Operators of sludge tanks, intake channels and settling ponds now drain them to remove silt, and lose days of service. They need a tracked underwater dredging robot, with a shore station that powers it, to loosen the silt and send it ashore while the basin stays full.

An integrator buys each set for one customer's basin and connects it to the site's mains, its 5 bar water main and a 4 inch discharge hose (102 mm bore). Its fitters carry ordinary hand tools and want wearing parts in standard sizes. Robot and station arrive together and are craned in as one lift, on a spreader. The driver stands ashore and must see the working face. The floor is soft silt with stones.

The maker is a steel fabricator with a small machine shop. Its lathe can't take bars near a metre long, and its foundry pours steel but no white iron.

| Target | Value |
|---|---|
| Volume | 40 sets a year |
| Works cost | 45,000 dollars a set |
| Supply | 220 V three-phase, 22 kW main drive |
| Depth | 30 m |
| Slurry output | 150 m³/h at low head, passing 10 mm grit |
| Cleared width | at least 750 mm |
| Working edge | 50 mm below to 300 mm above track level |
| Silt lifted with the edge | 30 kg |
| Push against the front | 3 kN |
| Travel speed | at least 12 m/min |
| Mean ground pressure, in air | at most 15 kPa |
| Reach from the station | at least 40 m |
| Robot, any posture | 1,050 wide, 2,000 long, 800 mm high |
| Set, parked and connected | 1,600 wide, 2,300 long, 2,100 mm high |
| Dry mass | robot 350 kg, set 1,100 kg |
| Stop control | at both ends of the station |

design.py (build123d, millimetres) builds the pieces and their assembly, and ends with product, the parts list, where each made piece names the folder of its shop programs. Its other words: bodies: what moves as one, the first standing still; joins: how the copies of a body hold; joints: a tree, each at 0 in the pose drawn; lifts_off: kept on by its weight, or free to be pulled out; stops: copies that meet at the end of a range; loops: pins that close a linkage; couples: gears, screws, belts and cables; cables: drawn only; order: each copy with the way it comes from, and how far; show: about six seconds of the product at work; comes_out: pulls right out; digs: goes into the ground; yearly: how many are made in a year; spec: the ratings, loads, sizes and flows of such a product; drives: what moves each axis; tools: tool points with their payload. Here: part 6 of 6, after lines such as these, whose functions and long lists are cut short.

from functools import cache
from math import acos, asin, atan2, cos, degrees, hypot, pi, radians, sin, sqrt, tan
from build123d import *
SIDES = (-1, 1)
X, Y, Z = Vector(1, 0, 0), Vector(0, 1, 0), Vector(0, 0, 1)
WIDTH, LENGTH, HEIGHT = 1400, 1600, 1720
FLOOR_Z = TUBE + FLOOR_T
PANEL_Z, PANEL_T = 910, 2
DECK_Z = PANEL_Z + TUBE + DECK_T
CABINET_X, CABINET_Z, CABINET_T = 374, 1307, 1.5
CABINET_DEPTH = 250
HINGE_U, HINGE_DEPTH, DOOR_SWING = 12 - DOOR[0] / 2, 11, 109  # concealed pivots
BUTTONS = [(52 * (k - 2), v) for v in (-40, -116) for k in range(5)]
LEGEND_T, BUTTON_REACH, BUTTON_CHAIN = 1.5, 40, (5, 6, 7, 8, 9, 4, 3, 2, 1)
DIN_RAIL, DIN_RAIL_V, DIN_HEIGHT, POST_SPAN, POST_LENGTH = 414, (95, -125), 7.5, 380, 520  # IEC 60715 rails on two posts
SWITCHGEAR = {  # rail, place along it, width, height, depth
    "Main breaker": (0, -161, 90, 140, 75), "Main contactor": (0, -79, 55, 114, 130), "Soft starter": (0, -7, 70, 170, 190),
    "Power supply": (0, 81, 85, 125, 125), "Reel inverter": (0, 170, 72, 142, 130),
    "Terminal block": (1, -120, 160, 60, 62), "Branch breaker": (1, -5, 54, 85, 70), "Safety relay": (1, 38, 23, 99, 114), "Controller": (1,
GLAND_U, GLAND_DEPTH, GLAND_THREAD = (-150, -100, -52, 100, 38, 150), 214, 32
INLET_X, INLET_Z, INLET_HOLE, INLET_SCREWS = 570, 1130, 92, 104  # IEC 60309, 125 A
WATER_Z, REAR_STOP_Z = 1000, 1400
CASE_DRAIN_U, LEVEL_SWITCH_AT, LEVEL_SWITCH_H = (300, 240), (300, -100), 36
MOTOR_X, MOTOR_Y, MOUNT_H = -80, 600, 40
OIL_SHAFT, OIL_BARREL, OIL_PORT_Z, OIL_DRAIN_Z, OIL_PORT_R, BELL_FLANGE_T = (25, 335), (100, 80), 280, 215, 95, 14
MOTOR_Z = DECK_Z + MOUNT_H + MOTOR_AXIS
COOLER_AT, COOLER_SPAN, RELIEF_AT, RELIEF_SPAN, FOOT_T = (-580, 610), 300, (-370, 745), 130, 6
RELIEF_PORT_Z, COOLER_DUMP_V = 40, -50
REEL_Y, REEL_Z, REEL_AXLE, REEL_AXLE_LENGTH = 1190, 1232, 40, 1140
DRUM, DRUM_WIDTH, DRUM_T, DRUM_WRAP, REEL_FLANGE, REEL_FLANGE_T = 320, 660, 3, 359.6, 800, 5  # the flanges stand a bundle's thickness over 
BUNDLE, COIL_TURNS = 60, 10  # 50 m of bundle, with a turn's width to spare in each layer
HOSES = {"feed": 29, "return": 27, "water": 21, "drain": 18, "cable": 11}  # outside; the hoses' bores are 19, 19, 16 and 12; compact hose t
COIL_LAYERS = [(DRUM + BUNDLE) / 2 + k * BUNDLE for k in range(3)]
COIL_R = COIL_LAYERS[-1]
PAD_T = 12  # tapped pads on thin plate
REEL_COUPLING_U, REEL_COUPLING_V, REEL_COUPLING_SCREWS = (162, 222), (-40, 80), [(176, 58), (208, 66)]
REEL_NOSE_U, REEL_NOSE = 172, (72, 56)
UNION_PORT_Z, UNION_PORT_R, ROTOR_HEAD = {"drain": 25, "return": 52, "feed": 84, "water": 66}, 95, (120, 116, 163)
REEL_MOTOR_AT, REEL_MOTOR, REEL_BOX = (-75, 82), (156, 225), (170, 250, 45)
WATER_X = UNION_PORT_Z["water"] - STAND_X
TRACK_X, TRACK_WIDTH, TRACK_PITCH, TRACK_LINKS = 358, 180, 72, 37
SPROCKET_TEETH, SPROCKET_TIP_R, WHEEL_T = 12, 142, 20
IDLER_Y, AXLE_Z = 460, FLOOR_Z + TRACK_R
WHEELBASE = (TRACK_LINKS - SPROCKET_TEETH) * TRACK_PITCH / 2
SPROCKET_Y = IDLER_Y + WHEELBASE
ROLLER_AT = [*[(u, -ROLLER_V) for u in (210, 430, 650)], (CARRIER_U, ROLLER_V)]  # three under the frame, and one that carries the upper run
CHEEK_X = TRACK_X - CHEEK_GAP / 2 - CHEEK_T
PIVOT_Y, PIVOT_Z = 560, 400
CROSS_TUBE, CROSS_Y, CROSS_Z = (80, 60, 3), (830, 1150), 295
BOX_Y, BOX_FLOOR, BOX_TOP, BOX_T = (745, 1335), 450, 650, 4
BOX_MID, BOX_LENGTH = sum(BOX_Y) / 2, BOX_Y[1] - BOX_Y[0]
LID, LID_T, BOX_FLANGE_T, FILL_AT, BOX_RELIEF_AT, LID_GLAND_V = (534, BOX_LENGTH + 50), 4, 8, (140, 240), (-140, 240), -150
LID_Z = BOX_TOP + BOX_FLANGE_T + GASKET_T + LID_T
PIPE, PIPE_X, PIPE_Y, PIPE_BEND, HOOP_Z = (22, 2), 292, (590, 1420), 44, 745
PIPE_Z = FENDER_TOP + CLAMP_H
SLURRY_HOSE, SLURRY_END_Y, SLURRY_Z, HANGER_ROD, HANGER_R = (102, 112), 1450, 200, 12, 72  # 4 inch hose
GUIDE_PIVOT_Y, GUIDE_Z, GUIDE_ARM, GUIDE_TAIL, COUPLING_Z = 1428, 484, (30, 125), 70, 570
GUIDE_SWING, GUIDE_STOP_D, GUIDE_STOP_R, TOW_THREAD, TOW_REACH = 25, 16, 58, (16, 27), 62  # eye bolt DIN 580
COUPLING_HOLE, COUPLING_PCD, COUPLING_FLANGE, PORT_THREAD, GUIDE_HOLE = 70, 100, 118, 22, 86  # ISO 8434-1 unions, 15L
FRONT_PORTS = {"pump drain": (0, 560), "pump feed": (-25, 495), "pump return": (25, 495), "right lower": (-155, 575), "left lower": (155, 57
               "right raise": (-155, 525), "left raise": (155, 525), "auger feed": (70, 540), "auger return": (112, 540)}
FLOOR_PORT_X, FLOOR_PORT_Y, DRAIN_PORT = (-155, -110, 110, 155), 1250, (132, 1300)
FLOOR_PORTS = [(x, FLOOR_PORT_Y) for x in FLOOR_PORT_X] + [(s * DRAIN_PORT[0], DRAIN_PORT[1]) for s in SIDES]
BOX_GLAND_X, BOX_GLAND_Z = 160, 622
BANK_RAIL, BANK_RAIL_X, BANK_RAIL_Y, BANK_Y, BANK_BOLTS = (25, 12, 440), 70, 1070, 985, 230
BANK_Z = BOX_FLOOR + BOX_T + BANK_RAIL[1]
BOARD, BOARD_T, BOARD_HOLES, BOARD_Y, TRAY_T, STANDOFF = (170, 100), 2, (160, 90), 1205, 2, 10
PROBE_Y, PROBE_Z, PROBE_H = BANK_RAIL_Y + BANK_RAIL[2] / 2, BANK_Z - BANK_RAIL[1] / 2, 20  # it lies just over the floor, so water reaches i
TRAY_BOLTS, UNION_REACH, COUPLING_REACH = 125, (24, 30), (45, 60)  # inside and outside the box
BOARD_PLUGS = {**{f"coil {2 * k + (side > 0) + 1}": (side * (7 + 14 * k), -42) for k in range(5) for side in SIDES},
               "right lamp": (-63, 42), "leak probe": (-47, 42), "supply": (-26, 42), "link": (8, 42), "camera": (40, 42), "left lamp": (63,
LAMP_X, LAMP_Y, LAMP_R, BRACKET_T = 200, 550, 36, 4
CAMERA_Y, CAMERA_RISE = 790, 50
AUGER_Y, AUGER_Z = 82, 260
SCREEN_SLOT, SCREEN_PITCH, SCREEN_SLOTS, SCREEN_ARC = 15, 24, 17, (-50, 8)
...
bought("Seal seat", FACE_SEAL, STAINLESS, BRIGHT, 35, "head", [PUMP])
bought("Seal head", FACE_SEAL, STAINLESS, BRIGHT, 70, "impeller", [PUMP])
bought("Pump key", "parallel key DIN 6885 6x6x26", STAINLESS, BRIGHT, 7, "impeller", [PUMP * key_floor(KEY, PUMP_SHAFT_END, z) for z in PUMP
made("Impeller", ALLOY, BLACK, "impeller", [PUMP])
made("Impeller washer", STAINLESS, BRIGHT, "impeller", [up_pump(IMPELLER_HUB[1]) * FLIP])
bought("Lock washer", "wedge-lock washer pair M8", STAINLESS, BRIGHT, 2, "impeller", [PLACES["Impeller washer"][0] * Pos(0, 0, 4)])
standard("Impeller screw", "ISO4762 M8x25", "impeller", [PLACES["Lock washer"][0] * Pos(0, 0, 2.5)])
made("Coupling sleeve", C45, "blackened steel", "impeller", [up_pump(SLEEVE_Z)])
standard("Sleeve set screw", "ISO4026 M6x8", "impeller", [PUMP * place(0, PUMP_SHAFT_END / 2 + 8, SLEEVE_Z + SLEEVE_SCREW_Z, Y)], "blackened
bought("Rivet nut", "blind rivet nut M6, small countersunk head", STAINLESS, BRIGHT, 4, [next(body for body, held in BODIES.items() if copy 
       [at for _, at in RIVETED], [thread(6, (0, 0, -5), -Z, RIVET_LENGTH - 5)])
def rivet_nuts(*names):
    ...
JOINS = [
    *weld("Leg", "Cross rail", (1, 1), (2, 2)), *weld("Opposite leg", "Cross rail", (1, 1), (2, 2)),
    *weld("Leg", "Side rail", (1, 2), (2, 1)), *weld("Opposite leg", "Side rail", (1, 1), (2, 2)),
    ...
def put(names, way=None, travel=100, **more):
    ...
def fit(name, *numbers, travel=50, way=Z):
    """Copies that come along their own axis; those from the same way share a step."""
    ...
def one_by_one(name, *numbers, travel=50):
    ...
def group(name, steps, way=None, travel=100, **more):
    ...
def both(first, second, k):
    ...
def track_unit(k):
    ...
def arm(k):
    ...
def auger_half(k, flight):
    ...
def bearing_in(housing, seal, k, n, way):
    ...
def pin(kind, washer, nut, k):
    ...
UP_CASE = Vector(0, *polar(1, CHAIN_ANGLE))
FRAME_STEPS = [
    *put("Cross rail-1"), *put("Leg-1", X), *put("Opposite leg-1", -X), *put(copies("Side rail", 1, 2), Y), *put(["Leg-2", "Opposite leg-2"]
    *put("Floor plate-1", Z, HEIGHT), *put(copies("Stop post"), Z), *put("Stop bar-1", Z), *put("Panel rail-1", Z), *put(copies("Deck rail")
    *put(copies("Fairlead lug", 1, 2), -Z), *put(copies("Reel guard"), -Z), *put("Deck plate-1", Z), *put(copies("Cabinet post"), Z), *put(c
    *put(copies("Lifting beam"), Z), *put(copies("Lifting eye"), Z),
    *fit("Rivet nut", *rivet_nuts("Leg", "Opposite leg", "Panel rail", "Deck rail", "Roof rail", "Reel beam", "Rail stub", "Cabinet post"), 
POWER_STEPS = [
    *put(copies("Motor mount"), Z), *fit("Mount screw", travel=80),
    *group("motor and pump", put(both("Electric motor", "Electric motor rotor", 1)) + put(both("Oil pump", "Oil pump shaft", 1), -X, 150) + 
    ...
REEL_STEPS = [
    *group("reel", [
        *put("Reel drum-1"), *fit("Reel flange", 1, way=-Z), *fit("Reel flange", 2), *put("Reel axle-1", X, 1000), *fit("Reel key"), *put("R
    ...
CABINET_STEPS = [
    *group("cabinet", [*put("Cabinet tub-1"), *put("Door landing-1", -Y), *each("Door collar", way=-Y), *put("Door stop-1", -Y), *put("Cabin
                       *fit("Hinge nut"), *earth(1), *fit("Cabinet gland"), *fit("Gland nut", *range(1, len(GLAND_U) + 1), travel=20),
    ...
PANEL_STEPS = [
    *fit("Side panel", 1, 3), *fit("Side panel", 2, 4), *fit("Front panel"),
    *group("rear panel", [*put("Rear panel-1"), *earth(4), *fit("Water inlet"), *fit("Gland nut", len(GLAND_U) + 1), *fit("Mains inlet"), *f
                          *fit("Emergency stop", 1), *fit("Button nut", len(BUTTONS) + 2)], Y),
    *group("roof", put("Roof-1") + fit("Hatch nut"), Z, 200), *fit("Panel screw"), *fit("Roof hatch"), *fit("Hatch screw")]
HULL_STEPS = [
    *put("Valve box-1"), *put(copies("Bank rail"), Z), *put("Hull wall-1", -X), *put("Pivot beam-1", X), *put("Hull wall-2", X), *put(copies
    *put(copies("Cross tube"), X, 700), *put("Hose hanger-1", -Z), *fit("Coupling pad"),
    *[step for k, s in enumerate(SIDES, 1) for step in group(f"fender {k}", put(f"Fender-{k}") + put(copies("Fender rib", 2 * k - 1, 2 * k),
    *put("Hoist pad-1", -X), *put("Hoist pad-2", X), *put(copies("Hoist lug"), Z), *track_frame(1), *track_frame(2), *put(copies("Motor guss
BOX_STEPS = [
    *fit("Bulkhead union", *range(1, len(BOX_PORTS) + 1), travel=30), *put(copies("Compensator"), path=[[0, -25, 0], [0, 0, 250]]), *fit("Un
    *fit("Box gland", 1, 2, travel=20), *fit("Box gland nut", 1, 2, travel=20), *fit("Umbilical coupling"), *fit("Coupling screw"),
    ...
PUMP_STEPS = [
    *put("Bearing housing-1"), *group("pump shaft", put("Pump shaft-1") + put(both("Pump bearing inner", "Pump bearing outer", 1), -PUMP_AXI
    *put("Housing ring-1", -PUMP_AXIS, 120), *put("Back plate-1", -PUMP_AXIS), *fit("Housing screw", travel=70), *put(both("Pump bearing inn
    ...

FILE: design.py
HEAD_STEPS = [
    *put("Hood-1"), *group("chain case", put("Case band-1") + put("Case side-1", -X) + put("Case drive side-1", X), UP_CASE, 250),
    *put("End plate-1", -X), *put("End plate-2", X), *fit("Guard tab"), *put(copies("Rod lug"), UP_CASE), *put(copies("Chamber side"), Y), *put("Chamber floor-1", -Z), *put("Chamber roof-1", Y), *arm(1), *arm(2), *fit("Arm bush"),
    *fit("Rivet nut", *rivet_nuts("Hood"), travel=20),
    *[step for k, s in enumerate(SIDES, 1) for step in group(f"carrier {k}", bearing_in("Bearing carrier", "Auger seal", k, k, X * s), X * s, 40)], *fit("Carrier screw"),
    *auger_half(1, "Left-hand flight"), *auger_half(2, "Right-hand flight"), *put("Auger sprocket-1", path=[list(UP_CASE * CHAIN_CENTRES), [0, 0, 200]]), *put("Auger shaft-1", X, 950), *fit("Sprocket bolt"), *fit("Collar bolt", travel=200), *fit("Thrust sleeve"),
    *[step for k, s in enumerate(SIDES, 1) for step in group(f"cap {k}", bearing_in("Bearing cap", "Cap seal", k, k + 2, -X * s), X * s)], *fit("Cap screw"),
    *group("pump", PUMP_STEPS, path=[[50, 0, 0], list(PUMP_AXIS * 400)]), *fit("Suction screw", travel=25), *put("Clean-out lid-1", -Z), *fit("Clean-out screw"),
    *group("gearmotor", [*put([f"{name}-1" for name in ("Auger gearbox", "Auger motor neck", "Auger motor", "Gearbox shaft")]), *put("Gearbox plate-1", -X), *fit("Gearbox screw")], path=[[44.5, 0, 0], [0, 0, 300]]),
    *one_by_one("Plate washer", travel=20), *one_by_one("Plate screw", travel=25), *fit("Auger motor fitting", travel=20),
    *put("Drive sprocket-1", path=[[-40, 0, 0], [0, 0, 200]]), *fit("Drive set screw"), *put("Chain-1", in_place="wound"), *put("Case gasket-1", Z), *put("Case lid-1", Z), *fit("Case lid screw"),
    *put(copies("Spray clamp", 1, 2), Z), *group("spray bar", put("Spray bar-1") + fit("Nozzle") + fit("Spray elbow"), Z), *put(copies("Spray clamp", 3, 4), Z), *fit("Spray clamp screw"), *fit("Spray clamp nut", travel=15),
    *put("Guard-1", -Y), *fit("Guard screw"), *fit("Guard tab screw")]
CRAWLER_STEPS = [
    *HULL_STEPS, *track_unit(1), *track_unit(2), *fit("Side plate spacer"), *put("Side plate-1", -X), *put("Side plate-2", X), *fit("Side plate screw"), *BOX_STEPS,
    *group("head", HEAD_STEPS, -Y, 500), *[step for k in (1, 2) for step in pin("Pivot pin", "Pivot washer", "Pivot nut", k)],
    *[step for k, s in enumerate(SIDES, 1) for step in put(both("Cylinder barrel", "Cylinder rod", k), path=[[0, *polar(55, RAM_ANGLE - 90)], [250 * s, 0, 0]])], *[step for k in range(1, 5) for step in pin("Cylinder pin", "Pin washer", "Pin nut", k)],
    *fit("Cylinder fitting", travel=20),
    *[step for k in (1, 2) for step in group(f"lamp {k}", put(f"Lamp bracket-{k}") + put(f"Lamp-{k}", Z) + fit("Lamp screw", k), Z)],
    *group("camera", put("Camera bracket-1") + put("Camera-1", Z) + fit("Lamp screw", 3), Z), *fit("Bracket screw")]
ORDER = [*FRAME_STEPS, *POWER_STEPS, *REEL_STEPS, *CABINET_STEPS, *PANEL_STEPS, *group("crawler", CRAWLER_STEPS, -Y, 1700)]


# Hoses and cables

WIRING = (12, CABINET_DEPTH - CABINET_T - DIN_HEIGHT - GLAND_DEPTH, 39, 48, 60)  # layers of wiring in front of the DIN rails
CABLE_Z, TAIL_X = DECK_Z + 12.5, (DRUM_WIDTH - BUNDLE) / 2
REEL_LEADS = {"feed": (40, -16), "return": (40, 16), "water": (16, -24), "drain": (15, 0), "cable": (15, 22)}  # places on the coupling's nose
CORE_D, EARTH_WIRE = 7.5, "#7fae1c plastic"  # 16 mm2, for the phases and for earth
DOOR_EARTH_LOOP = [(0, 0), (0, -36), (-54, -36), (-54, 75), (-108, 75), (-108, 46)]  # from its terminal, with slack for the open door
UNDER_LID, UNDER_ROOF, ALONG_SIDE = 630, 1612, 630  # where lines run in the valve box and in the station
LOOP_R, LOOP_Y, LOOP_DROP = 200, 1780, 200  # the bundle's slack behind the crawler


def port(body, at, inwards=False):
    """The end of a line that leaves a place along its z, or arrives there."""
    way = (at * Pos(Z)).position - at.position
    return [body, list(at.position), list(-way if inwards else way)]


def via(body, spot, way):
    return [body, list(spot), list(Vector(way).normalized())]


def bends(body, d, *spots):
    """A fixed line through corners, bent as widely as its straights allow, up to four and a half diameters."""
    spots = [Vector(spot) for spot in spots]
    legs = [b - a for a, b in zip(spots, spots[1:])]
    halves = [0, *[tan(radians(a.get_angle(b)) / 2) for a, b in zip(legs, legs[1:])], 0]
    room = [(leg.length - 0.5) / (a + b or 1) for leg, a, b in zip(legs, halves, halves[1:])]
    points = [via(body, spots[0], legs[0])]
    for k, (a, b) in enumerate(zip(legs, legs[1:])):
        back = halves[k + 1] * min(4.5 * d, room[k], room[k + 1])
        corner, a, b = spots[k + 1], a.normalized(), b.normalized()
        crown = corner + (b - a).normalized() * back * tan(radians(a.get_angle(b)) / 4) if a.get_angle(b) > 60 else None
        points += [via(body, corner - a * back, a), *([via(body, crown, a + b)] if crown is not None else []), *([via(body, corner + b * back, b)] if back > 0.01 else [])]
    return points + [via(body, spots[-1], legs[-1])]


def line(d, through, finish="black rubber"):
    return {"d": d, "finish": finish, "through": through}


def run(body, d, *spots, finish="black rubber"):
    return line(d, bends(body, d, *spots), finish)


def front_union(name, inside=False):
    x, z = FRONT_PORTS[name]
    return Vector(x, BOX_Y[0] + (UNION_REACH[0] if inside else -UNION_REACH[1]), z)


def terminal(name, end, u=0, depth=WIRING[1]):
    """A terminal on the upper (1) or lower (-1) shoulder of a unit in the cabinet."""
    return (PLACES[name][0] * Pos(u, end * SWITCHGEAR[name][3] / 2, depth)).position


def in_cabinet(u, v, depth):
    return (CABINET * Pos(u, v, CABINET_T + DIN_HEIGHT + depth)).position


def link(d, a, b, drop=0):
    """Wiring between two terminals: across the gap between the rails, or in a loop that hangs by drop."""
    z = min(a.Z, b.Z) - drop if drop else (a.Z + b.Z) / 2
    return run("station", d, a, (a.X, a.Y, z), (b.X, b.Y, z), b) if drop else line(d, [via("station", a, Z * (b.Z - a.Z)), via("station", b, Z * (b.Z - a.Z))])


def under_cabinet(k, name, dx=0, z=CABLE_Z):
    """From a terminal down through a gland, to the deck."""
    x = CABINET_X + GLAND_U[k] + dx
    return [(x, GLAND_DEPTH, height) for height in (terminal(name, -1).Z, CABINET_Z - TUB[1] / 2 - 33, z)]


def poles(a, a_end, a_u, b, b_end, b_u, drop=0):
    """The three 16 mm2 cores between two units, each in its own layer; a_u and b_u are the terminals."""
    return [link(CORE_D, terminal(a, a_end, u, depth), terminal(b, b_end, v, depth), drop) for u, v, depth in zip(a_u, b_u, (9, 18, 27))]


def button(k, dy=0):
    return (DOOR_FACE * Pos(*BUTTONS[k], LEGEND_T - BUTTON_REACH - dy)).position


def button_link(a, b):
    aside = (button(b) - button(a)).normalized() * 6
    return run("door", 4, button(a) + aside, button(a, 20) + aside, button(b, 20) - aside, button(b) - aside)


def to_door(start, k, rise):
    """A loom that hangs in a loop by the hinge."""
    end = button(k)
    fixed = bends("station", 6, start, start + Z * rise, (HINGE_AT[0] + 30, start.Y, start.Z + rise), (HINGE_AT[0] + 30, 110, start.Z + rise))
    return line(6, [*fixed, via("door", (end.X - 50, button(k, 32).Y, end.Z), X), via("door", end, -Y)])


def plug(name):
    return (PLACES["Driver board"][0] * Pos(*BOARD_PLUGS[name], BOARD_T)).position


def valve_pipe(k, side, height, end, *corners):
    start = Vector(side * BANK_PORT_X, BANK_Y + BANK_SECTIONS[k], BANK_Z + BANK_H + BANK_PORT_H)
    return run("crawler", 8, start, (start.X, start.Y, height), *corners, end, finish=ZINC)


def to_front(k, side, height, name, x=None):
    end = front_union(name, inside=True)
    return valve_pipe(k, side, height, end, *([(x, BANK_Y + BANK_SECTIONS[k] - 40, height)] if x else []), end + Y * 50)


def to_floor(k, side, height, x):
    return valve_pipe(k, side, height, (x, FLOOR_PORT_Y, BOX_FLOOR + UNION_REACH[0]), (x, FLOOR_PORT_Y, height))


def coil_lead(k, side):
    start, y, x = plug(f"coil {2 * k + (side > 0) + 1}"), BANK_Y + BANK_SECTIONS[k], side * (BANK_COIL_X + 45 - 6 * k)
    z = BANK_Z + BANK_COIL_Z
    return run("crawler", 4, start, (start.X, start.Y, z + 20 - 4 * k), (x, start.Y - 30, z + 20 - 4 * k), (x, y, z), (side * BANK_COIL_X, y, z))


def lamp_lead(side, name):
    """Round the inner edge of the lamp's bracket, through a gland, and along under the lid."""
    x, end, (_, y, z) = side * BOX_GLAND_X, plug(name), LAMP_LEAD
    return run("crawler", 6, (side * LAMP_X, y, z), (side * LAMP_X, y + 30, z), (x, y + 70, z), (x, y + 70, BOX_GLAND_Z), (x, BOX_Y[0] + 50, BOX_GLAND_Z),
               (side * LAMP_X, BOX_Y[0] + 130, UNDER_LID), (side * LAMP_X, end.Y - 60, UNDER_LID), (end.X, end.Y, UNDER_LID), end)


def coil_point(k):
    """Eight points a turn; each layer climbs on to the next in its last turn."""
    def spot(turns):
        layer = min(int(turns // COIL_TURNS), len(COIL_LAYERS) - 1)
        part = turns - layer * COIL_TURNS
        r = min(COIL_LAYERS[layer] + BUNDLE * max(0, part - COIL_TURNS + 1), COIL_R)
        return Vector(TAIL_X * (2 * part / COIL_TURNS - 1) * (-1) ** layer, *polar(r, -360 * turns, (REEL_Y, REEL_Z)))
    return via("reel", spot(k / 8), spot(k / 8 + 0.02) - spot(max(0, k / 8 - 0.02)))


UNION_PORTS = {name: (PLACES["Rotary union"][0] * Pos(UNION_PORT_R * (-1 if name == "water" else 1), 0, z)).position for name, z in UNION_PORT_Z.items()}
PUMP_PORTS, PUMP_DRAIN = [(PLACES["Oil pump"][0] * Pos(s * OIL_PORT_R, 0, OIL_PORT_Z)).position for s in SIDES], (PLACES["Oil pump"][0] * Pos(0, OIL_PORT_R, OIL_DRAIN_Z)).position
FILTER_PORT, COOLER_PORTS = (PLACES["Return filter"][0] * Pos(0, 70, 36)).position, [Vector(COOLER_AT[0], COOLER_AT[1] + s * 95, DECK_Z + 480) for s in SIDES]
RELIEF, COOLER_DUMP = Vector(*RELIEF_AT, DECK_Z + RELIEF_PORT_Z), Vector(COOLER_AT[0] + 55, COOLER_AT[1] + COOLER_DUMP_V, DECK_Z + RELIEF_PORT_Z)
COUPLING, TANK_DRAINS = Vector(0, BOX_Y[1] + PAD_T, COUPLING_Z), [(TANK_LID * Pos(u, 0, UNION_REACH[1])).position for u in CASE_DRAIN_U]
LEVEL_LEAD, MOTOR_BOX = (PLACES["Level switch"][0] * Pos(0, 0, LEVEL_SWITCH_H)).position, (PLACES["Reel gearmotor"][0] * Pos(REEL_BOX[1], REEL_BOX[2] - 22, REEL_MOTOR_AT[1])).position
TUB_LUG, DOOR_LUG, DECK_LUG, PANEL_LUG = ((at * Pos(LUG_REACH)).position for at in PLACES["Earth lug"])
FAN_LEAD = PLACES["Cabinet fan"][0].position
LAMP_LEAD = Vector(LAMP_X, LAMP_Y + LAMP_LENGTH / 2 + 12, LID_Z + BRACKET_T + LAMP_R)
CAMERA_LEAD, LID_GLAND_Y = Vector(0, CAMERA_Y + CAMERA_LENGTH / 2 + 12, LID_Z + CAMERA_RISE + CAMERA_R), BOX_MID + LID_GLAND_V
INSIDE_PANEL, UPPER_RUN = LENGTH + PANEL_T - 12, CABLE_Z + 25


def to_tank(end):
    """A case drain passes under the lifting beam, and arches into the tank's top."""
    return [(end.X, end.Y + 285, UNDER_ROOF), (end.X, end.Y + 175, UNDER_ROOF), end + (0, 85, 62), end + Z * 62, end]


HEAD_HOSES = [
    *[line(20, [via("crawler", (s * PIPE_X, PIPE_Y[0], PIPE_Z), -Y), via("head", (s * 302, 360, 652), (s, -0.85, -0.25)), port("head", elbow * place(ELBOW_R + ELBOW_TAIL, 0, ELBOW_R + 2, X), True)]) for s, elbow in zip(SIDES, PLACES["Spray elbow"])],
    *[line(12, [port(barrel, at * face * Pos(0, 0, RAM_FITTING)), via(barrel, (s * 235, y, z), (-s, 0.5, 0)), via("crawler", (s * 163, 590, FRONT_PORTS[f"{side} {way}"][1] + 25), (0, 1, -0.35)), via("crawler", front_union(f"{side} {way}"), Y)])
      for s, side, barrel, at in zip(SIDES, ("right", "left"), BARRELS, RAMS) for face, way, y, z in zip(RAM_PORT_FACES, ("lower", "raise"), (425, 290), (655, 600))],
    *[line(16, [port("head", at * place(0, FITTING_LENGTH, 0, Y)), via("head", (x, 385, z), (-0.2, 1, 0)), via("crawler", front_union(name), Y)]) for at, name, x, z in zip(PLACES["Auger motor fitting"], ("auger feed", "auger return"), (115, 140), (715, 685))],
    *[line(d, [port("head", PLACES["Pump motor"][0] * place(*PUMP_ELBOWS[name][:2], PUMP_ELBOWS[name][2] - ELBOW_DROP, -Z)), via("head", loop, (0, *polar(1, dip))), via("crawler", sag, Y), via("crawler", front_union(name), Y)])
      for name, d, loop, dip, sag in (("pump feed", 20, (-32, 465, 500), -70, (-28, 595, 448)), ("pump return", 20, (-5, 435, 505), -65, (15, 580, 445)), ("pump drain", 12, (5, 470, 555), -85, (0, 600, 475)))],
    # The slurry hose slides in the hanger as the head lifts. Its cam-lock end, the line to the shore and that line's bridle to the hull's towing holes are left off
    line(SLURRY_HOSE[1], [port("head", PUMP * place(OUTLET_X, OUTLET[-1][0], 0, Y)), *[via("crawler", (SLURRY_X, y, SLURRY_Z + dz), Y) for y, dz in ((CROSS_Y[0], -10), (CROSS_Y[1], 0), (SLURRY_END_Y, 0))]])]
CRAWLER_LINES = [
    *[run("crawler", 16, (x, FLOOR_PORT_Y, BOX_FLOOR - UNION_REACH[1]), (x, FLOOR_PORT_Y, 385), (x, SPROCKET_Y + dy, AXLE_Z + 100), (x, SPROCKET_Y + dy, AXLE_Z), (s * (CHEEK_X - TRAVEL_MOTOR_REACH), SPROCKET_Y + dy, AXLE_Z))
      for x, s, dy in zip(FLOOR_PORT_X, (-1, -1, 1, 1), (-20, 20, 20, -20))],
    *[run("crawler", 10, (x, y, BOX_FLOOR - UNION_REACH[1]), (x, y, 385), (s * 226, SPROCKET_Y, 350), (s * 226, SPROCKET_Y, AXLE_Z + 26)) for s, (x, y) in zip(SIDES, FLOOR_PORTS[-2:])],
    *[run("crawler", 8, (x, y, BOX_FLOOR + UNION_REACH[0]), (x, y, COUPLING_Z), (s * COUPLING_HOLE / 2, COUPLING.Y - 30, COUPLING_Z), finish=ZINC) for s, (x, y) in zip(SIDES, FLOOR_PORTS[-2:])],
    run("crawler", 12, front_union("pump drain", True), (0, 1120, FRONT_PORTS["pump drain"][1]), (0, 1250, COUPLING_Z + 26), COUPLING + (0, -COUPLING_REACH[0], 26), finish=ZINC),
    *[run("crawler", 18, front_union(name, True), (FRONT_PORTS[name][0], BANK_Y - BANK_HALF - BANK_PORT_H, FRONT_PORTS[name][1]), finish=ZINC) for name in ("pump feed", "pump return")],
    to_front(1, -1, 610, "auger feed", 70), to_front(1, 1, 580, "auger return", 112),
    to_front(2, -1, 580, "right raise", -155), to_front(2, -1, 610, "left raise", 175), to_front(2, 1, 595, "right lower", -135), to_front(2, 1, 580, "left lower", 155),
    to_floor(3, -1, 595, FLOOR_PORT_X[0]), to_floor(3, 1, 610, FLOOR_PORT_X[1]), to_floor(4, -1, 580, FLOOR_PORT_X[2]), to_floor(4, 1, 595, FLOOR_PORT_X[3]),
    *[line(22, [via("crawler", COUPLING + (s * 18, -COUPLING_REACH[0], 6), -Y), via("crawler", (s * 25, BANK_Y + BANK_HALF, BANK_Z + BANK_H - 15), (0, -1, -0.2))], ZINC) for s in SIDES],
    line(HOSES["water"], [via("crawler", COUPLING + (0, COUPLING_REACH[1] - 12, 38), Z), via("crawler", (0, PIPE_Y[1], HOOP_Z - NIPPLE_SEAT - NIPPLE_LENGTH), Z)]),
    *[coil_lead(k, s) for k in range(len(BANK_SECTIONS)) for s in SIDES],
    *[run("crawler", 6, COUPLING + (x, -COUPLING_REACH[0], -18), (x, plug(name).Y + 30, COUPLING_Z - 18), plug(name) + Z * (COUPLING_Z - 18 - plug(name).Z), plug(name)) for x, name in ((-12, "supply"), (12, "link"))],
    run("crawler", 3, *[(-BANK_RAIL_X, PROBE_Y + PROBE_H + dy, z) for dy, z in ((0, PROBE_Z), (13, PROBE_Z), (13, BANK_Z + 60))], plug("leak probe") + Z * 48, plug("leak probe")),
    lamp_lead(-1, "right lamp"), lamp_lead(1, "left lamp"),
    run("crawler", 6, CAMERA_LEAD, (0, LID_GLAND_Y, CAMERA_LEAD.Z), (0, LID_GLAND_Y, UNDER_LID - 8), (*tuple(plug("camera"))[:2], UNDER_LID), plug("camera")),
    # The strain rope leaves the bundle short of the guide
    line(6, [port("hose guide", PLACES["Tow eye"][0] * Pos(0, 0, TOW_REACH - 1)), via("crawler", (0, LOOP_Y, COUPLING_Z - BUNDLE / 2), (0, 1, 0.3))], BRIGHT)]
# Parked, the bundle hangs from the back of the reel to a loop behind the crawler; taut, it runs off the reel's underside and forward under the front roller
UMBILICAL = line(BUNDLE, [
    via("reel", (-TAIL_X, REEL_Y + sqrt(COIL_LAYERS[0] ** 2 - REEL_COUPLING_V[0] ** 2), REEL_Z + REEL_COUPLING_V[0]), (0.05, -0.22, -1)), *[coil_point(k) for k in range(1, 8 * COIL_TURNS * len(COIL_LAYERS) - 1)],
    via("station", (TAIL_X, REEL_Y + COIL_R, REEL_Z), -Z), via("station", (TAIL_X, REEL_Y + COIL_R, 1010), -Z), via("station", (TAIL_X - 220, 1530, 790), (-1, 0.2, -0.05)),
    *[via("station", (*polar(LOOP_R, 45 * k, (-LOOP_R, LOOP_Y)), COUPLING_Z + LOOP_DROP * (k - 0.5) / 5.5), (*polar(1, 45 * k - 90), -LOOP_DROP / (1.5 * pi * LOOP_R))) for k in range(6, 0, -1)],
    via("crawler", (0, LOOP_Y, COUPLING_Z), -Y), via("hose guide", (0, GUIDE_PIVOT_Y + GUIDE_ARM[1], COUPLING_Z), -Y), via("crawler", COUPLING + Y * COUPLING_REACH[1], -Y)])
STATION_HOSES = [
    run("station", 36, (PLACES["Suction fitting"][0] * Pos(0, 0, 35)).position, PUMP_PORTS[1]),
    run("station", HOSES["feed"], PUMP_PORTS[0], PUMP_PORTS[0] + Y * 190, RELIEF + Y * 140, RELIEF + Y * 45),
    run("station", HOSES["feed"], RELIEF + (-25, 0, 65), (RELIEF.X - 25, RELIEF.Y, REEL_Z), UNION_PORTS["feed"] - Y * 170, UNION_PORTS["feed"]),
    run("station", HOSES["return"], RELIEF - Y * 45, (RELIEF.X, COOLER_DUMP.Y, RELIEF.Z), COOLER_DUMP),
    run("station", HOSES["return"], UNION_PORTS["return"], UNION_PORTS["return"] - Y * 150, (COOLER_AT[0], 900, 1560), COOLER_PORTS[1] + Z * 116, COOLER_PORTS[1]),
    run("station", HOSES["return"], COOLER_PORTS[0], (*tuple(COOLER_PORTS[0])[:2], FILTER_PORT.Z), FILTER_PORT + Y * 90, FILTER_PORT),
    run("station", HOSES["drain"], UNION_PORTS["drain"], UNION_PORTS["drain"] - Y * 70, (UNION_PORTS["drain"].X, 1025, UNDER_ROOF), (UNION_PORTS["drain"].X, 800, UNDER_ROOF), *to_tank(TANK_DRAINS[0])),
    run("station", HOSES["drain"], PUMP_DRAIN, PUMP_DRAIN + Z * 250, (TANK_DRAINS[1].X, 620, 1550), *to_tank(TANK_DRAINS[1])),
    run("station", HOSES["water"], (WATER_X, INSIDE_PANEL, WATER_Z), (WATER_X, 1490, WATER_Z), UNION_PORTS["water"] + Y * 100, UNION_PORTS["water"]),
    *[run("reel", HOSES[name], *[(-DRUM_WIDTH / 2 - depth, REEL_Y + u, REEL_Z + v) for u in (sqrt((ROTOR_HEAD[0] / 2) ** 2 - v ** 2), REEL_NOSE_U)]) for name, (depth, v) in REEL_LEADS.items()]]
STATION_CABLES = [
    run("station", 24, *under_cabinet(0, "Terminal block"), (CABINET_X + GLAND_U[0], 60, CABLE_Z), (ALONG_SIDE, 60, CABLE_Z), (ALONG_SIDE, 1400, CABLE_Z), (INLET_X, 1490, INLET_Z), (INLET_X, INSIDE_PANEL, INLET_Z)),
    run("station", 24, *under_cabinet(1, "Terminal block"), (CABINET_X + GLAND_U[1], 370, CABLE_Z), (MOTOR_X + 240, 370, MOTOR_Z + 210), (MOTOR_X + 240, MOTOR_Y - 85, MOTOR_Z + 210)),
    *[run("station", d, *under_cabinet(k, name, dx, z), (CABINET_X + GLAND_U[k] + dx, y, z), (x, y, z), (x, 800, z), (x, 800, MOTOR_BOX.Z), MOTOR_BOX + (side, -140, 0), MOTOR_BOX + X * side)
      for d, k, name, dx, x, y, z, side in ((10, 2, "Terminal block", 5, 605, 345, CABLE_Z, -15), (5, 5, "Controller", -5, 590, 325, UPPER_RUN + 20, 15))],
    run("station", 5, *under_cabinet(5, "Controller", 5, UPPER_RUN), (CABINET_X + GLAND_U[5] + 5, 160, UPPER_RUN), (117, 160, UPPER_RUN), (117, LEVEL_LEAD.Y, LEVEL_LEAD.Z + 25), LEVEL_LEAD + Z * 25, LEVEL_LEAD),
    run("station", 6, *under_cabinet(4, "Safety relay", 0, UPPER_RUN + 10), (CABINET_X + GLAND_U[4], 360, UPPER_RUN + 10), (ALONG_SIDE, 360, UPPER_RUN + 10), (ALONG_SIDE, 1350, UPPER_RUN + 10),
        (INLET_X, 1490, REAR_STOP_Z), (INLET_X, LENGTH + PANEL_T - BUTTON_REACH, REAR_STOP_Z)),
    run("station", CORE_D, (TUB_LUG.X, GLAND_DEPTH, terminal("Terminal block", -1).Z), (TUB_LUG.X, GLAND_DEPTH, TUB_LUG.Z), TUB_LUG, finish=EARTH_WIRE),
    line(CORE_D, [*bends("station", CORE_D, *[terminal("Terminal block", -1, -76, WIRING[2]) + (0, *step) for step in DOOR_EARTH_LOOP]),
                  via("door", DOOR_LUG + (30, 30, 0), -Y), via("door", DOOR_LUG, -X)], EARTH_WIRE),
    run("station", CORE_D, *under_cabinet(2, "Terminal block", -6, DECK_LUG.Z), (DECK_LUG.X - 64, DECK_LUG.Y, DECK_LUG.Z), DECK_LUG, finish=EARTH_WIRE),

    run("station", CORE_D, (INLET_X, INSIDE_PANEL, INLET_Z + 28), *[(INLET_X, 1540, z) for z in (INLET_Z + 28, PANEL_LUG.Z + 28)], PANEL_LUG + Z * 28, PANEL_LUG, finish=EARTH_WIRE),
    *[run("station", 7, *under_cabinet(3, "Controller", dx, z), (CABINET_X + GLAND_U[3] + dx, y, z), (x, y, z), *corners) for dx, x, y, z, corners in (
        (-7.5, -510, 415, UPPER_RUN, [(-510, 414, DECK_Z + 300), (-510, COOLER_AT[1] - 120, DECK_Z + 300)]),
        (0, -250, 423, UPPER_RUN, [(-250, 720, UPPER_RUN), (-250, RELIEF.Y, DECK_Z + 125), (RELIEF.X + 43, RELIEF.Y, DECK_Z + 125)]),
        (7.5, -190, 504, UPPER_RUN - 8, [(-190, 815, CABLE_Z), (-415, 815, CABLE_Z), (-415, REEL_Y, CABLE_Z), (-415, REEL_Y, REEL_Z - 75)]))],
    *poles("Terminal block", 1, (-66, -41, -16), "Main breaker", -1, (-25, 0, 25)), *poles("Main breaker", 1, (-25, 0, 25), "Main contactor", 1, (-16, 0, 16), -53),
    *poles("Main contactor", -1, (-20, -8, 4), "Soft starter", -1, (-28, -19, -10), 40), *poles("Soft starter", -1, (6, 15, 24), "Terminal block", 1, (50, 60, 70)),
    run("station", 6, terminal("Main contactor", 1, -10, WIRING[2]), *[in_cabinet(u, v, WIRING[2]) for u, v in ((-89, 175), (-47, 175), (-47, -20), (-20, -55))], terminal("Branch breaker", 1, -15, WIRING[2])),
    *[run("station", 6, terminal("Branch breaker", -1, u), *[in_cabinet(*spot) for spot in ((u - 5, -190, WIRING[1]), (u - 5, -190, 84), (u - 5, v, 84), (SWITCHGEAR[name][1], v + 30, 84))], terminal(name, -1, 0, 84))
      for name, u, v in (("Power supply", 0, -40), ("Reel inverter", 14, -58))],
    run("station", 6, terminal("Reel inverter", -1, -20, 1), in_cabinet(150, -62, 1), in_cabinet(-45, -62, 1), terminal("Terminal block", 1, 75, 1)),
    link(4, terminal("Power supply", -1, -25), terminal("Safety relay", 1)), link(6, terminal("Power supply", -1, 20), terminal("Controller", 1, -20)),
    link(4, terminal("Safety relay", 1, 0, 72), terminal("Main contactor", -1, 0, 72)), link(4, terminal("Safety relay", 1, 0, WIRING[2]), terminal("Reel inverter", -1, 0, WIRING[2])),
    link(4, terminal("Safety relay", -1, 0, WIRING[2]), terminal("Controller", -1, -62, WIRING[2]), 22), link(4, terminal("Controller", 1, 50), terminal("Reel inverter", -1, 15)),
    link(6, terminal("Controller", 1, -68, WIRING[3]), terminal("Soft starter", -1, 25, WIRING[3])),
    run("station", 4, terminal("Controller", -1, 60, WIRING[3]), terminal("Controller", -1, 60, WIRING[3]) - Z * 25, FAN_LEAD + Z * 25, FAN_LEAD),
    to_door(terminal("Safety relay", 1, 0, WIRING[4]), 0, 60), to_door(terminal("Controller", 1, -55, WIRING[3]), 5, 30),
    *[button_link(a, b) for a, b in zip(BUTTON_CHAIN, BUTTON_CHAIN[1:])]]
CABLES = [*HEAD_HOSES, *CRAWLER_LINES, UMBILICAL, *STATION_HOSES, *STATION_CABLES]


def hinge(name, on_body, at, axis=X, **more):
    return {"name": name, "type": "hinge", "on": on_body, "moves": name, "at": list(at), "axis": list(axis), **more}


TRAVEL, SPROCKET_R, PAID_OUT = 600, SPROCKET_TEETH * TRACK_PITCH / (2 * pi), 0.6


def drive_to(distance):
    """The crawler's place, with the turn of its sprockets and of the reel; the rest of the bundle comes from its slack loop."""
    return {"travel": distance, **{name: degrees(distance / SPROCKET_R) for name in SPROCKETS}, "reel": -degrees(PAID_OUT * distance / COIL_R)}


product = {
    "name": "Tracked underwater dredging robot with power station",
    "yearly": 40,

    "pieces": PIECES,
    "bodies": BODIES,
    "joins": JOINS,
    "joints": [
        {"name": "travel", "type": "slide", "on": "station", "moves": "crawler", "at": [0, IDLER_Y + WHEELBASE / 2, FLOOR_Z], "axis": [0, -1, 0], "range": [0, TRAVEL], "lifts_off": True, "comes_out": True},
        *[hinge(name, "crawler", at.position) for name, at in zip(SPROCKETS + IDLERS + ROLLERS, outwards(TRACK_X, SPROCKET_Y, AXLE_Z) + WHEELS)],
        hinge("lift", "crawler", (0, PIVOT_Y, PIVOT_Z), -X, moves="head", range=list(LIFT_RANGE), after={"travel": TRAVEL}),
        *[hinge(name, "crawler", at.position) for name, at in zip(BARRELS, RAMS)],
        *[{"name": name, "type": "slide", "on": barrel, "moves": name, "at": list(at.position), "axis": [0, *polar(1, RAM_ANGLE)]} for name, barrel, at in zip(RODS, BARRELS, RAMS)],
        hinge("auger", "head", HEAD.position), hinge("auger motor", "head", GEAR.position), hinge("impeller", "head", PUMP_AT, PUMP_AXIS),
        hinge("hose guide", "crawler", (0, GUIDE_PIVOT_Y, GUIDE_Z), Z, range=[-GUIDE_SWING, GUIDE_SWING], slack=True),
        hinge("reel", "station", REEL.position), *[hinge(name, "station", at.position) for name, at in zip(FAIRLEAD_BODIES, FAIRLEADS)], hinge("oil pump", "station", MOTOR.position),
        hinge("door", "station", (*HINGE_AT, CABINET_Z), -Z, range=[0, DOOR_SWING], after={"lock": 90}, holds_by="hand"),
        hinge("lock", "door", LOCK.position, -Y, range=[0, 90], holds_by=["Lock body-1", "Lock core-1"])],
    "stops": [{"joint": "door", "at": 0, "between": ["Cabinet door-1", "Door stop-1"]}, {"joint": "door", "at": DOOR_SWING, "between": ["Cabinet door-1", "Cabinet frame-1"]},
              *[{"joint": "hose guide", "at": s * GUIDE_SWING, "between": ["Guide arm-1", stop]} for s, stop in zip(SIDES, copies("Guide stop"))]],
    "loops": [{"between": [rod, "head"], "at": [s * RAM_X, *RAM_TIP], "axis": [1, 0, 0]} for s, rod in zip(SIDES, RODS)],
    "couples": [
        *[{"follows": IDLERS[k], "drive": SPROCKETS[k], "between": [f"Idler disc-{k + 1}", f"Sprocket-{k + 1}"], "belt": f"Track-{k + 1}"} for k in (0, 1)],
        *[{"follows": name, "drive": SPROCKETS[k // len(ROLLER_AT)], "between": [f"Track roller-{k + 1}", f"Sprocket-{k // len(ROLLER_AT) + 1}"], "belt": f"Track-{k // len(ROLLER_AT) + 1}"} for k, name in enumerate(ROLLERS)],
        {"follows": "auger motor", "drive": "auger", "between": ["Drive sprocket-1", "Auger sprocket-1"], "belt": "Chain-1"}],
    # Rated at the 13 MPa that reach the motors at full flow, peak at the pump's 16 MPa
    "drives": [
        *[{"joint": name, "by": both("Travel motor", "Travel motor hub", k + 1), "rated": 340, "peak": 450, "speed": 105, "brake": True} for k, name in enumerate(SPROCKETS)],
        # Both cylinders together, at their shortest lever; the brake is their load-holding valves
        {"joint": "lift", "by": both("Cylinder barrel", "Cylinder rod", 1), "rated": 3000, "peak": 4000, "speed": 10, "brake": True},
        # Its shock valves open at 15.5 MPa
        {"joint": "auger", "by": ["Auger gearbox-1", "Gearbox shaft-1"], "rated": 230, "peak": 270, "speed": 420, "brake": False},
        {"joint": "impeller", "by": ["Pump motor-1", "Pump motor shaft-1"], "rated": 35, "peak": 43, "speed": 16800, "brake": False},
        # The peak is its slip clutch; on the inner layer it keeps up with the tracks. The brake is its self-locking worm
        {"joint": "reel", "by": ["Reel gearmotor-1", "Reel gearmotor output-1"], "rated": 400, "peak": 600, "speed": 84, "brake": True},
        {"joint": "oil pump", "by": both("Electric motor", "Electric motor rotor", 1), "rated": 143, "peak": 330, "speed": 8820, "brake": False}],
    "tools": [{"on": "Hood-1", "at": [0, AUGER_Y, AUGER_Z], "payload_kg": 30}],
    # 220 V three-phase, 80 A from the mains inlet: 24 cable (4 x 16 mm2, 90 C) to the terminals, then the main breaker. Tub, door, deck and rear panel each have an earth stud and a 16 mm2 wire.
    #   Oil pump motor, 73 A: main contactor, soft starter (three 7.5 cores each), 24 cable. Branch breaker, 16 A: a lead each to the power supply and to the reel inverter; reel gearmotor 6 A (10 cable).
    # 24 V, 20 A from the power supply, which is set to 26 V (18 A) for the drop in the umbilical. Either stop button (door loom, 6 cable to the rear panel) opens the safety relay, which drops the contactor, the inverter's enable and the controller's outputs.
    #   Controller: door buttons (door loom); contactor coil, in series with the safety relay (4 leads); the soft starter's supply, run command and overload contact (6 lead);
    #   unloading valve 0.8 A with pressure sensor, cooler fan 2.5 A, slip ring 10 A (a 7 cable each); oil level and temperature switch, which stops the pump (5 cable);
    #   reel encoder (5 cable), by which it pays out with the tracks and winds in at a light torque; cabinet fan 0.2 A (4 lead).
    # 24 V, 10 A, RS-485 and video through the slip ring and the umbilical (2 x 4 mm2, a pair and a coax) to the driver board in the valve box (supply and link leads).
    #   Its transistors switch ten valve coils, 0.75 A each (4 leads), and two lamps, 0.75 A each; it feeds the camera, 0.2 A (6 leads), and reads the leak probe (3 lead).
    # Oil, 16 MPa, up to 73 L/min as the valves ask for it: pump, relief valve, rotary union, umbilical (0.9 MPa lost each way), valve bank, and back by the cooler and the filter, as is the relief valve's oil.
    #   Section 1 slurry pump, 52.5 L/min; 2 auger, 11.2; 3 lift cylinders; 4 and 5 travel motors, 8.2 together, whose spring brakes the feed pressure lifts.
    #   The case drains of the crawler's three piston motors (0.7 bar in the umbilical) and of the oil pump go straight to the tank.
    # Flushing water, 30 L/min from a 5 bar main: inlet, rotary union, umbilical, hoop, spray bar.
    # The umbilical's four hoses, its cable and its strain rope are drawn as one bundle, and each loom as one lead
    "cables": CABLES,
    "order": ORDER,
    "digs": ["Guard-1", "Hood-1", "End plate-1", "End plate-2", *copies("Guard screw", *range(1, 9)), *copies("Rivet nut", *rivet_nuts("Hood")[:8])],
    "show": [
        {"move": {"lift": 20, "oil pump": 720}, "seconds": 1},
        {"move": {**drive_to(TRAVEL - 100), "oil pump": 2160}, "seconds": 2},
        {"move": {"lift": -12, "auger": 360, "impeller": 1440, "oil pump": 3240}, "seconds": 1.5},
        {"move": {**drive_to(TRAVEL), "auger": 1260, "impeller": 7200, "oil pump": 4680}, "seconds": 2, "steady": True},
        {"move": {"lift": 25, "oil pump": 5400}, "seconds": 1.2}],
    "spec": {"grams": 350000 + 750000, "volts": 220, "watts": 22000,
             "loads": [{"on": "Guard-1", "newtons": 3000, "way": [0, 1, 0]}, {"joint": "auger", "newton_metres": 270}],
             "flows": [{"of": "water", "bar": 2.8, "bore": SCREEN_SLOT, "in": list(up_pump(-VOLUTE_HALF).position), "out": list((PUMP * Pos(OUTLET_X, OUTLET[-1][0] - 10)).position)}]},
}
